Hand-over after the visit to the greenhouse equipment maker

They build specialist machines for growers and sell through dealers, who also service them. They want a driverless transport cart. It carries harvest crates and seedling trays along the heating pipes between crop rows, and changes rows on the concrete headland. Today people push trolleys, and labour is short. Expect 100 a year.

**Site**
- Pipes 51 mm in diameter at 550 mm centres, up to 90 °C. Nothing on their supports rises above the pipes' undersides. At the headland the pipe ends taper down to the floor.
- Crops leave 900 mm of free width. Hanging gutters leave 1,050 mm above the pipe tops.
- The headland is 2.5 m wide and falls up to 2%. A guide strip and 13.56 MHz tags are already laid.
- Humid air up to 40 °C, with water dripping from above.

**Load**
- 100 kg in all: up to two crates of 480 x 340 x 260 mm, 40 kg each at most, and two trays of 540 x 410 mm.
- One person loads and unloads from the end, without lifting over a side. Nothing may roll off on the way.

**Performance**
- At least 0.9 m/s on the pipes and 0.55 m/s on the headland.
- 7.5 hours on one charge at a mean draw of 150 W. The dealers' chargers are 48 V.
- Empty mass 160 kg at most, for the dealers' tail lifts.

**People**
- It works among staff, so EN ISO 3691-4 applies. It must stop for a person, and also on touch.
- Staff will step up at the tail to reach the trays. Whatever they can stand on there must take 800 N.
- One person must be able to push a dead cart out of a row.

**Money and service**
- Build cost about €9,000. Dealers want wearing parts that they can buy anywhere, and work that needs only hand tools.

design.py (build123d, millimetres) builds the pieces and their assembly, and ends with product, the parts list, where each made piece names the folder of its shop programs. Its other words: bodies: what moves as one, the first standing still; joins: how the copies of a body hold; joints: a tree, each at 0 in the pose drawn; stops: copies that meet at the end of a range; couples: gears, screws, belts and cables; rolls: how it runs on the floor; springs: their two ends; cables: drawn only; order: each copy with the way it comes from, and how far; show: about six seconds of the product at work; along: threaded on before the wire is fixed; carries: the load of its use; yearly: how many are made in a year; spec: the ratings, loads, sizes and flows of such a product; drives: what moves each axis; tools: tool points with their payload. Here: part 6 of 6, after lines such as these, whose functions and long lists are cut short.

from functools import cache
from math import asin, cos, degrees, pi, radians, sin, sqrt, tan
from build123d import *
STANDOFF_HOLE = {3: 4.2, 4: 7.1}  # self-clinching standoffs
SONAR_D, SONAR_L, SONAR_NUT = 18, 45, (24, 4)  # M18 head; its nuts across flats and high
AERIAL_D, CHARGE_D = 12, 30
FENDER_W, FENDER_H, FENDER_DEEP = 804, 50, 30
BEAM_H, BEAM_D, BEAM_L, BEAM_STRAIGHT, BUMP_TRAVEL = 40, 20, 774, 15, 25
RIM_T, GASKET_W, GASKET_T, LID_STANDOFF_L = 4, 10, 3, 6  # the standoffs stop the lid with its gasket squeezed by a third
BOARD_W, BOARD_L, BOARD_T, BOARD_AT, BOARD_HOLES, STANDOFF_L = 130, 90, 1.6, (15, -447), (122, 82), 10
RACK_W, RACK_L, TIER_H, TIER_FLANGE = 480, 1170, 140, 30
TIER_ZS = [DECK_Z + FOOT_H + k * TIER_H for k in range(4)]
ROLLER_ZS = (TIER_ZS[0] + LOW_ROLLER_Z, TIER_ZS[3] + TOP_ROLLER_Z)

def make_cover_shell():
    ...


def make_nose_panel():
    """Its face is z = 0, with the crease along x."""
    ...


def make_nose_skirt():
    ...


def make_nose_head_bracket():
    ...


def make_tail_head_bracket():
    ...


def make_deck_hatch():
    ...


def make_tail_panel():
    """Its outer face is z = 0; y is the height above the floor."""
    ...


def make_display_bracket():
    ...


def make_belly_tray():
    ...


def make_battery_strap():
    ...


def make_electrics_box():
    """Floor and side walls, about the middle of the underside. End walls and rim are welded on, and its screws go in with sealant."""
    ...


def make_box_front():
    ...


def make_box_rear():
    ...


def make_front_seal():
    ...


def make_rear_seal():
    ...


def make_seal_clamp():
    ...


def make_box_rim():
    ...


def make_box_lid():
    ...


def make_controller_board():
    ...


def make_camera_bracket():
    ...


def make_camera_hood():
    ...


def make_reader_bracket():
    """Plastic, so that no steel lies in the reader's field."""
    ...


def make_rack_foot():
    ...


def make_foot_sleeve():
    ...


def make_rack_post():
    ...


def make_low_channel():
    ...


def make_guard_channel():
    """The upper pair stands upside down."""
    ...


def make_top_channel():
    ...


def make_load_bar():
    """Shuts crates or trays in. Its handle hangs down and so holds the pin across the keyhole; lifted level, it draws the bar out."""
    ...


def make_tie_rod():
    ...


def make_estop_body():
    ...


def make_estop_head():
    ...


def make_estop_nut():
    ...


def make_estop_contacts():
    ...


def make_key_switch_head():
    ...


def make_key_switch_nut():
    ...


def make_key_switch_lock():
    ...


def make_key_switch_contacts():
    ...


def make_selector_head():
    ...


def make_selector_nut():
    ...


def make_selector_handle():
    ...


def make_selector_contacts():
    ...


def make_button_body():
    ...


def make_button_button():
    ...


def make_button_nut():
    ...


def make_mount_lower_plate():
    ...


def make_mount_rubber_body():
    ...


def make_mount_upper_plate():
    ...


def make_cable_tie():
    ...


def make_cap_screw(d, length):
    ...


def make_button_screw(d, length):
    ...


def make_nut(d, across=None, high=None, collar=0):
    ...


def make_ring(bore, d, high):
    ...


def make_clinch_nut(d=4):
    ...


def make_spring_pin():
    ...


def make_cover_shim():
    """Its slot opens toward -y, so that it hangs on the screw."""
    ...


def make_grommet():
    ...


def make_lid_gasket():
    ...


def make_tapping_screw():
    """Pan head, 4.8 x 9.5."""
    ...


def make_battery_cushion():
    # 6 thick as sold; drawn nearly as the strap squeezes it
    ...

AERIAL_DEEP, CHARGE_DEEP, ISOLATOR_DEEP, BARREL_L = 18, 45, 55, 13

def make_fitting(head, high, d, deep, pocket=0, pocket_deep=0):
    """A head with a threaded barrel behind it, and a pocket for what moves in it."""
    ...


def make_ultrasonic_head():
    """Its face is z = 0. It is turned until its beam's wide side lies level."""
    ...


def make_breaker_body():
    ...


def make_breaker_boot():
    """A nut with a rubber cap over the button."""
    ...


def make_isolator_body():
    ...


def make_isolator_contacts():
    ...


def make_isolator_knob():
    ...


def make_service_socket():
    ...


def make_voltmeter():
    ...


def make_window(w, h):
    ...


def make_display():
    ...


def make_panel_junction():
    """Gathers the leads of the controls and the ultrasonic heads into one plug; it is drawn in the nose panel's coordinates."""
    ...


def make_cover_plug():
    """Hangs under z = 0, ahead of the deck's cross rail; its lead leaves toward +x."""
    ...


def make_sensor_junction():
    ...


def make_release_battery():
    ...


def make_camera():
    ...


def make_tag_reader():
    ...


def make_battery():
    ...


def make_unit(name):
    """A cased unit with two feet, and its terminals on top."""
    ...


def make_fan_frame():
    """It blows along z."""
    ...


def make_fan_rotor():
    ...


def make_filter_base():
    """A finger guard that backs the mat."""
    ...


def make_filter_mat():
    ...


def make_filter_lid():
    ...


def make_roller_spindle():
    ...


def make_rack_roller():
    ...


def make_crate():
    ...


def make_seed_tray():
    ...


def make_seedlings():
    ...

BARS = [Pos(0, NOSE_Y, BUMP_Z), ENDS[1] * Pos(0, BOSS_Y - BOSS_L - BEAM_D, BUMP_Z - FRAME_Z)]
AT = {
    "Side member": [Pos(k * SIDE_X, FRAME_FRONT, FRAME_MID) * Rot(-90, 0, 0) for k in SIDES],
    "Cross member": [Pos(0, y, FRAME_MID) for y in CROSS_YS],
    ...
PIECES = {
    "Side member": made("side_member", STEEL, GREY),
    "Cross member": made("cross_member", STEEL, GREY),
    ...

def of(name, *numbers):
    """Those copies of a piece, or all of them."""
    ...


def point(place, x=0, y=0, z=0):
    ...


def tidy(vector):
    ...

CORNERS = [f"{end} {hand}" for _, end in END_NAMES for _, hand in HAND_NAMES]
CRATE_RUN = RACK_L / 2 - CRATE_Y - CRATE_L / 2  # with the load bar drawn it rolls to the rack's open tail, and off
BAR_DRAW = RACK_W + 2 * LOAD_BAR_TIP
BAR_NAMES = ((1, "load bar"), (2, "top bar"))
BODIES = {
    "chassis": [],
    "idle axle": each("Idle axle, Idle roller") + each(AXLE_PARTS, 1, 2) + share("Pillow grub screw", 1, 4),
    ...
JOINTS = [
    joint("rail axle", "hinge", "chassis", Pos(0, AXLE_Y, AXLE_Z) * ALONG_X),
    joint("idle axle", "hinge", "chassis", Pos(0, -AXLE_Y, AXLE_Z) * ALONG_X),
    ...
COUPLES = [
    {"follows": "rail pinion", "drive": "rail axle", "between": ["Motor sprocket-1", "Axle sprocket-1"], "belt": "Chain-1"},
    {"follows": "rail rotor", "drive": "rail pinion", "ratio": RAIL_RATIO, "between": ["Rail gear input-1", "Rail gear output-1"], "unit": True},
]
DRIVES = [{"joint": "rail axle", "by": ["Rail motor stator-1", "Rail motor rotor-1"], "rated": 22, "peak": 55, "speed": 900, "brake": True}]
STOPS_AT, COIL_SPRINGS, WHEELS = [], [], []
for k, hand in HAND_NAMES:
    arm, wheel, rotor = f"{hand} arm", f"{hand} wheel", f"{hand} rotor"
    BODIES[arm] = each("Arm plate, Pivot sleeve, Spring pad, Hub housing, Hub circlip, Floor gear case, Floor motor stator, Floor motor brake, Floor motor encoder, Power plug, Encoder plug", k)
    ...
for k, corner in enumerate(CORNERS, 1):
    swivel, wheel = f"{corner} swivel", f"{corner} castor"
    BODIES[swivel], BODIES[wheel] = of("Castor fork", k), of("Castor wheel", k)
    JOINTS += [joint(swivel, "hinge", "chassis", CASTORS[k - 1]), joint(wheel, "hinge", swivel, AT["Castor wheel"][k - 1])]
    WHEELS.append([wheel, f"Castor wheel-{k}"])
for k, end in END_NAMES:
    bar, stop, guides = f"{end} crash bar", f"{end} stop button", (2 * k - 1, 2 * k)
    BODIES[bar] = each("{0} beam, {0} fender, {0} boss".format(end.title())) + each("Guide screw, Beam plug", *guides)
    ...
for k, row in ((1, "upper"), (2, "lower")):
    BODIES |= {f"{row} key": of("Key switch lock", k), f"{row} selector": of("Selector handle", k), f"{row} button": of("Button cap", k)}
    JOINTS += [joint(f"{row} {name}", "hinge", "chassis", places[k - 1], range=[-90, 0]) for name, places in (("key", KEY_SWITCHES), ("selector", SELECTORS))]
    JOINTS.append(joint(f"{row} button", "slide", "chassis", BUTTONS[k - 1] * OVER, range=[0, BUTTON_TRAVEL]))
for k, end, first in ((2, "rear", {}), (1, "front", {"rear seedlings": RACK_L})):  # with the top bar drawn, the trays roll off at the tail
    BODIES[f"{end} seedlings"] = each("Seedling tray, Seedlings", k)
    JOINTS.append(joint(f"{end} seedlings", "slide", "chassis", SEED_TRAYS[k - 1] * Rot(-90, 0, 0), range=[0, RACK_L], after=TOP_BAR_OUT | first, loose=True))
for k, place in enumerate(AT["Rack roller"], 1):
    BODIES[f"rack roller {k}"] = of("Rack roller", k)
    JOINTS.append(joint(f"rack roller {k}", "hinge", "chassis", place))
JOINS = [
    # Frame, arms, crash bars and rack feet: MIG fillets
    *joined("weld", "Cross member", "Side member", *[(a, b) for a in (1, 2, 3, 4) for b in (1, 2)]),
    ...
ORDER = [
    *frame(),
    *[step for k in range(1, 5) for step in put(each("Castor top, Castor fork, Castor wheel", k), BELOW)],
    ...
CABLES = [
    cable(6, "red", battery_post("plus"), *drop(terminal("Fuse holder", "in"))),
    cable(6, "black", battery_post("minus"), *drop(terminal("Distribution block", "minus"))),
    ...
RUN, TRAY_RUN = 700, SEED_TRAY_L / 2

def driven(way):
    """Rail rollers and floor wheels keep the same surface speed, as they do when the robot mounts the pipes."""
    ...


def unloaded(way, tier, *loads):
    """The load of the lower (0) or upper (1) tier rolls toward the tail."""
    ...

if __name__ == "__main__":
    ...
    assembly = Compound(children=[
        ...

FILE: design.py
        *[place * make_sensor_junction() for place in AT["Sensor junction"]],  # Sensor junction
        *[place * make_cap_screw(4, 20) for place in AT["Junction screw"]],  # Junction screw
        *[place * make_release_battery() for place in AT["Release battery"]],  # Release battery
        *[place * make_button_screw(4, 8) for place in AT["Release battery screw"]],  # Release battery screw
        *[place * make_camera() for place in AT["Camera"]],  # Camera
        *[place * make_camera_bracket() for place in AT["Camera bracket"]],  # Camera bracket
        *[place * make_button_screw(4, 8) for place in AT["Camera screw"]],  # Camera screw
        *[place * make_button_screw(4, 6) for place in AT["Camera bracket screw"]],  # Camera bracket screw
        *[place * make_camera_hood() for place in AT["Camera hood"]],  # Camera hood
        *[place * make_reader_bracket() for place in AT["Reader bracket"]],  # Reader bracket
        *[place * make_button_screw(4, 8) for place in AT["Hood screw"]],  # Hood screw
        *[place * make_tag_reader() for place in AT["Tag reader"]],  # Tag reader
        *[place * make_button_screw(4, 10) for place in AT["Reader screw"]],  # Reader screw
        *[place * make_belly_tray() for place in AT["Belly tray"]],  # Belly tray
        *[place * make_button_screw(5, 16) for place in AT["Tray screw"]],  # Tray screw
        *[place * make_grommet() for place in AT["Grommet"]],  # Grommet
        *[place * make_battery() for place in AT["Battery"]],  # Battery
        *[place * make_battery_strap() for place in AT["Battery strap"]],  # Battery strap
        *[place * make_button_screw(6, 20) for place in AT["Strap screw"]],  # Strap screw
        *[place * make_battery_cushion() for place in AT["Battery cushion"]],  # Battery cushion
        *[place * make_electrics_box() for place in AT["Electrics box"]],  # Electrics box
        *[place * make_box_front() for place in AT["Box front"]],  # Box front
        *[place * make_box_rear() for place in AT["Box rear"]],  # Box rear
        *[place * make_box_rim() for place in AT["Box rim"]],  # Box rim
        *[place * make_ring(4, STANDOFF_HOLE[4], LID_STANDOFF_L) for place in AT["Lid standoff"]],  # Lid standoff
        *[place * make_box_lid() for place in AT["Box lid"]],  # Box lid
        *[place * make_lid_gasket() for place in AT["Lid gasket"]],  # Lid gasket
        *[place * make_button_screw(4, 8) for place in AT["Lid screw"]],  # Lid screw
        *[place * make_mount_lower_plate() for place in AT["Mount stud"]],  # Mount stud
        *[place * make_mount_rubber_body() for place in AT["Mount rubber"]],  # Mount rubber
        *[place * make_mount_upper_plate() for place in AT["Mount plate"]],  # Mount plate
        *[place * make_ring(6.4, 12, 1.6) for place in AT["Mount washer"]],  # Mount washer
        *[place * make_nut(6, collar=1.8) for place in AT["Mount nut"]],  # Mount nut
        *[place * make_unit("Servo drive") for place in AT["Servo drive"]],  # Servo drive
        *[place * make_unit("Fuse holder") for place in AT["Fuse holder"]],  # Fuse holder
        *[place * make_unit("Contactor") for place in AT["Contactor"]],  # Contactor
        *[place * make_unit("Distribution block") for place in AT["Distribution block"]],  # Distribution block
        *[place * make_unit("Converter") for place in AT["Converter"]],  # Converter
        *[place * make_unit("Computer") for place in AT["Computer"]],  # Computer
        *[place * make_unit("Safety relay") for place in AT["Safety relay"]],  # Safety relay
        *[place * make_unit("Precharge resistor") for place in AT["Precharge resistor"]],  # Precharge resistor
        *[place * make_unit("Sense fuse") for place in AT["Sense fuse"]],  # Sense fuse
        *[place * make_clinch_nut() for place in AT["Unit clinch nut"]],  # Unit clinch nut
        *[place * make_cap_screw(4, 8) for place in AT["Unit screw"]],  # Unit screw
        *[place * make_ring(3, STANDOFF_HOLE[3], STANDOFF_L) for place in AT["Board standoff"]],  # Board standoff
        *[place * make_controller_board() for place in AT["Controller board"]],  # Controller board
        *[place * make_cap_screw(3, 6) for place in AT["Board screw"]],  # Board screw
        *[place * make_fan_frame() for place in AT["Fan frame"]],  # Fan frame
        *[place * make_fan_rotor() for place in AT["Fan rotor"]],  # Fan rotor
        *[place * make_filter_base() for place in AT["Filter base"]],  # Filter base
        *[place * make_filter_mat() for place in AT["Filter mat"]],  # Filter mat
        *[place * make_filter_lid() for place in AT["Filter lid"]],  # Filter lid
        *[place * make_button_screw(4, 12) for place in AT["Fan screw"]],  # Fan screw
        *[place * make_button_screw(4, 8) for place in AT["Filter screw"]],  # Filter screw
        *[place * make_clinch_nut() for place in AT["Filter clinch nut"]],  # Filter clinch nut
        *[place * make_front_seal() for place in AT["Front seal"]],  # Front seal
        *[place * make_rear_seal() for place in AT["Rear seal"]],  # Rear seal
        *[place * make_ring(4, STANDOFF_HOLE[4], LID_STANDOFF_L) for place in AT["Seal standoff"]],  # Seal standoff
        *[place * make_seal_clamp() for place in AT["Seal clamp"]],  # Seal clamp
        *[place * make_button_screw(4, 10) for place in AT["Seal screw"]],  # Seal screw
        *[place * make_cable_tie() for place in AT["Cable tie"]],  # Cable tie
        *[place * make_tapping_screw() for place in AT["Tie screw"]],  # Tie screw
        *[place * make_cover_shell() for place in AT["Cover shell"]],  # Cover shell
        *[place * make_nose_panel() for place in AT["Nose panel"]],  # Nose panel
        *[place * make_nose_skirt() for place in AT["Nose skirt"]],  # Nose skirt
        *[place * make_tail_panel() for place in AT["Tail panel"]],  # Tail panel
        *[place * make_nose_head_bracket() for place in AT["Nose head bracket"]],  # Nose head bracket
        *[place * make_tail_head_bracket() for place in AT["Tail head bracket"]],  # Tail head bracket
        *[place * make_deck_hatch() for place in AT["Deck hatch"]],  # Deck hatch
        *[place * make_cover_shim() for place in AT["Cover shim"]],  # Cover shim
        *[place * make_button_screw(6, 12) for place in AT["Cover screw"]],  # Cover screw
        *[place * make_button_screw(6, 10) for place in AT["Nose screw"]],  # Nose screw
        *[place * make_button_screw(5, 16) for place in AT["Tail screw"]],  # Tail screw
        *[place * make_display() for place in AT["Display"]],  # Display
        *[place * make_window(155, 88) for place in AT["Display glass"]],  # Display glass
        *[place * make_display_bracket() for place in AT["Display bracket"]],  # Display bracket
        *[place * make_clinch_nut() for place in AT["Display clinch nut"]],  # Display clinch nut
        *[place * make_button_screw(4, 8) for place in AT["Display screw"]],  # Display screw
        *[place * make_panel_junction() for place in AT["Panel junction"]],  # Panel junction
        *[place * make_cover_plug() for place in AT["Cover plug"]],  # Cover plug
        *[place * make_cap_screw(4, 22) for place in AT["Display back screw"]],  # Display back screw
        *[place * make_voltmeter() for place in AT["Voltmeter"]],  # Voltmeter
        *[place * make_window(30, 12) for place in AT["Voltmeter window"]],  # Voltmeter window
        *[place * make_estop_body() for place in AT["Stop body"]],  # Stop body
        *[place * make_estop_head() for place in AT["Stop head"]],  # Stop head
        *[place * make_estop_contacts() for place in AT["Stop contacts"]],  # Stop contacts
        *[place * make_estop_nut() for place in AT["Stop nut"]],  # Stop nut
        *[place * make_key_switch_head() for place in AT["Key switch body"]],  # Key switch body
        *[place * make_key_switch_lock() for place in AT["Key switch lock"]],  # Key switch lock
        *[place * make_key_switch_contacts() for place in AT["Key switch contacts"]],  # Key switch contacts
        *[place * make_key_switch_nut() for place in AT["Key switch nut"]],  # Key switch nut
        *[place * make_selector_head() for place in AT["Selector body"]],  # Selector body
        *[place * make_selector_handle() for place in AT["Selector handle"]],  # Selector handle
        *[place * make_selector_contacts() for place in AT["Selector contacts"]],  # Selector contacts
        *[place * make_selector_nut() for place in AT["Selector nut"]],  # Selector nut
        *[place * make_isolator_body() for place in AT["Isolator body"]],  # Isolator body
        *[place * make_isolator_knob() for place in AT["Isolator knob"]],  # Isolator knob
        *[place * make_isolator_contacts() for place in AT["Isolator contacts"]],  # Isolator contacts
        *[place * make_ring(22, 29, 5) for place in AT["Isolator nut"]],  # Isolator nut
        *[place * make_breaker_body() for place in AT["Breaker body"]],  # Breaker body
        *[place * make_breaker_boot() for place in AT["Breaker boot"]],  # Breaker boot
        *[place * make_button_body() for place in AT["Button body"]],  # Button body
        *[place * make_button_button() for place in AT["Button cap"]],  # Button cap
        *[place * make_button_nut() for place in AT["Button nut"]],  # Button nut
        *[place * make_service_socket() for place in AT["Service socket"]],  # Service socket
        *[place * make_ring(22, 29, 5) for place in AT["Service socket nut"]],  # Service socket nut
        *[place * make_ultrasonic_head() for place in AT["Ultrasonic head"]],  # Ultrasonic head
        *[place * make_nut(SONAR_D, *SONAR_NUT) for place in AT["Ultrasonic head nut"]],  # Ultrasonic head nut
        *[place * make_fitting(40, 12, CHARGE_D, CHARGE_DEEP, 26, 10) for place in AT["Charge socket"]],  # Charge socket
        *[place * make_nut(CHARGE_D, 36, 6) for place in AT["Charge socket nut"]],  # Charge socket nut
        *[place * make_fitting(46, 15, AERIAL_D, AERIAL_DEEP) for place in AT["Aerial"]],  # Aerial
        *[place * make_nut(AERIAL_D, 17, 4) for place in AT["Aerial nut"]],  # Aerial nut
        *[place * make_rack_foot() for place in AT["Rack foot"]],  # Rack foot
        *[place * make_foot_sleeve() for place in AT["Foot sleeve"]],  # Foot sleeve
        *[place * make_rack_post() for place in AT["Rack post"]],  # Rack post
        *[place * make_low_channel() for place in AT["Low channel"]],  # Low channel
        *[place * make_guard_channel() for place in AT["Guard channel"]],  # Guard channel
        *[place * make_top_channel() for place in AT["Top channel"]],  # Top channel
        *[place * make_cap_screw(8, 60) for place in AT["Rack screw"]],  # Rack screw
        *[place * make_button_screw(5, 8) for place in AT["Tier screw"]],  # Tier screw
        *[place * make_clinch_nut(5) for place in AT["Tier nut"]],  # Tier nut
        *[place * make_roller_spindle() for place in AT["Roller spindle"]],  # Roller spindle
        *[place * make_rack_roller() for place in AT["Rack roller"]],  # Rack roller
        *[place * make_button_screw(5, 10) for place in AT["Spindle screw"]],  # Spindle screw
        *[place * make_tie_rod() for place in AT["Tie rod"]],  # Tie rod
        *[place * make_tie_rod() for place in AT["Stop rod"]],  # Stop rod
        *[place * make_button_screw(6, 12) for place in AT["Rod screw"]],  # Rod screw
        *[place * make_load_bar() for place in AT["Load bar"]],  # Load bar
        *[place * make_spring_pin() for place in AT["Bar pin"]],  # Bar pin
        *[place * make_crate() for place in AT["Crate"]],  # Crate
        *[place * make_seed_tray() for place in AT["Seedling tray"]],  # Seedling tray
        *[place * make_seedlings() for place in AT["Seedlings"]],  # Seedlings
    ])

product = {
    "name": "Greenhouse pipe-rail transport robot",
    "yearly": 100,
    "pieces": PIECES,
    "bodies": BODIES,
    "joins": JOINS,
    "joints": JOINTS,
    "stops": STOPS_AT,
    "couples": COUPLES,
    "springs": COIL_SPRINGS,
    "drives": DRIVES,
    "rolls": {"along": [0, -1, 0], "wheels": WHEELS},  # it also steers by its wheels' speeds, and runs on the pipes
    "tools": [{"on": "Low channel-1", "at": [0, 0, ROLLER_ZS[0]], "payload_kg": 100}],
    "carries": [{"on": of("Rack roller"), "newtons": 1000}],
    "cables": CABLES,
    "order": ORDER,
    "show": [
        {"move": driven(RUN), "seconds": 2},
        {"move": {"front crash bar": BUMP_TRAVEL}, "seconds": 0.3},
        {"move": {"front crash bar": 0, **{f"{corner} swivel": 180 for corner in CORNERS}}, "seconds": 0.7},
        {"move": driven(0), "seconds": 2},
        {"move": {f"{bar}.turn": 90 for _, bar in BAR_NAMES}, "seconds": 0.3},
        {"move": {f"{bar}.slide": BAR_DRAW for _, bar in BAR_NAMES}, "seconds": 0.5},
        {"move": unloaded(CRATE_RUN, 0, "crate") | unloaded(TRAY_RUN, 1, "rear seedlings", "front seedlings"), "seconds": 1.5},
    ],
    "spec": {
        "grams": 125000,
        "size": [FENDER_W, 1630, TIER_ZS[3] + TIER_H],
        "volts": 48,
        "watts": 150,
        "run_hours": 7.5,
        "loads": [{"on": "Rear beam-1", "newtons": 800, "way": [0, 0, -1], "at": tidy(point(BARS[1], -350, BEAM_D / 2, BEAM_H / 2))}],  # someone steps on its end
    },
}
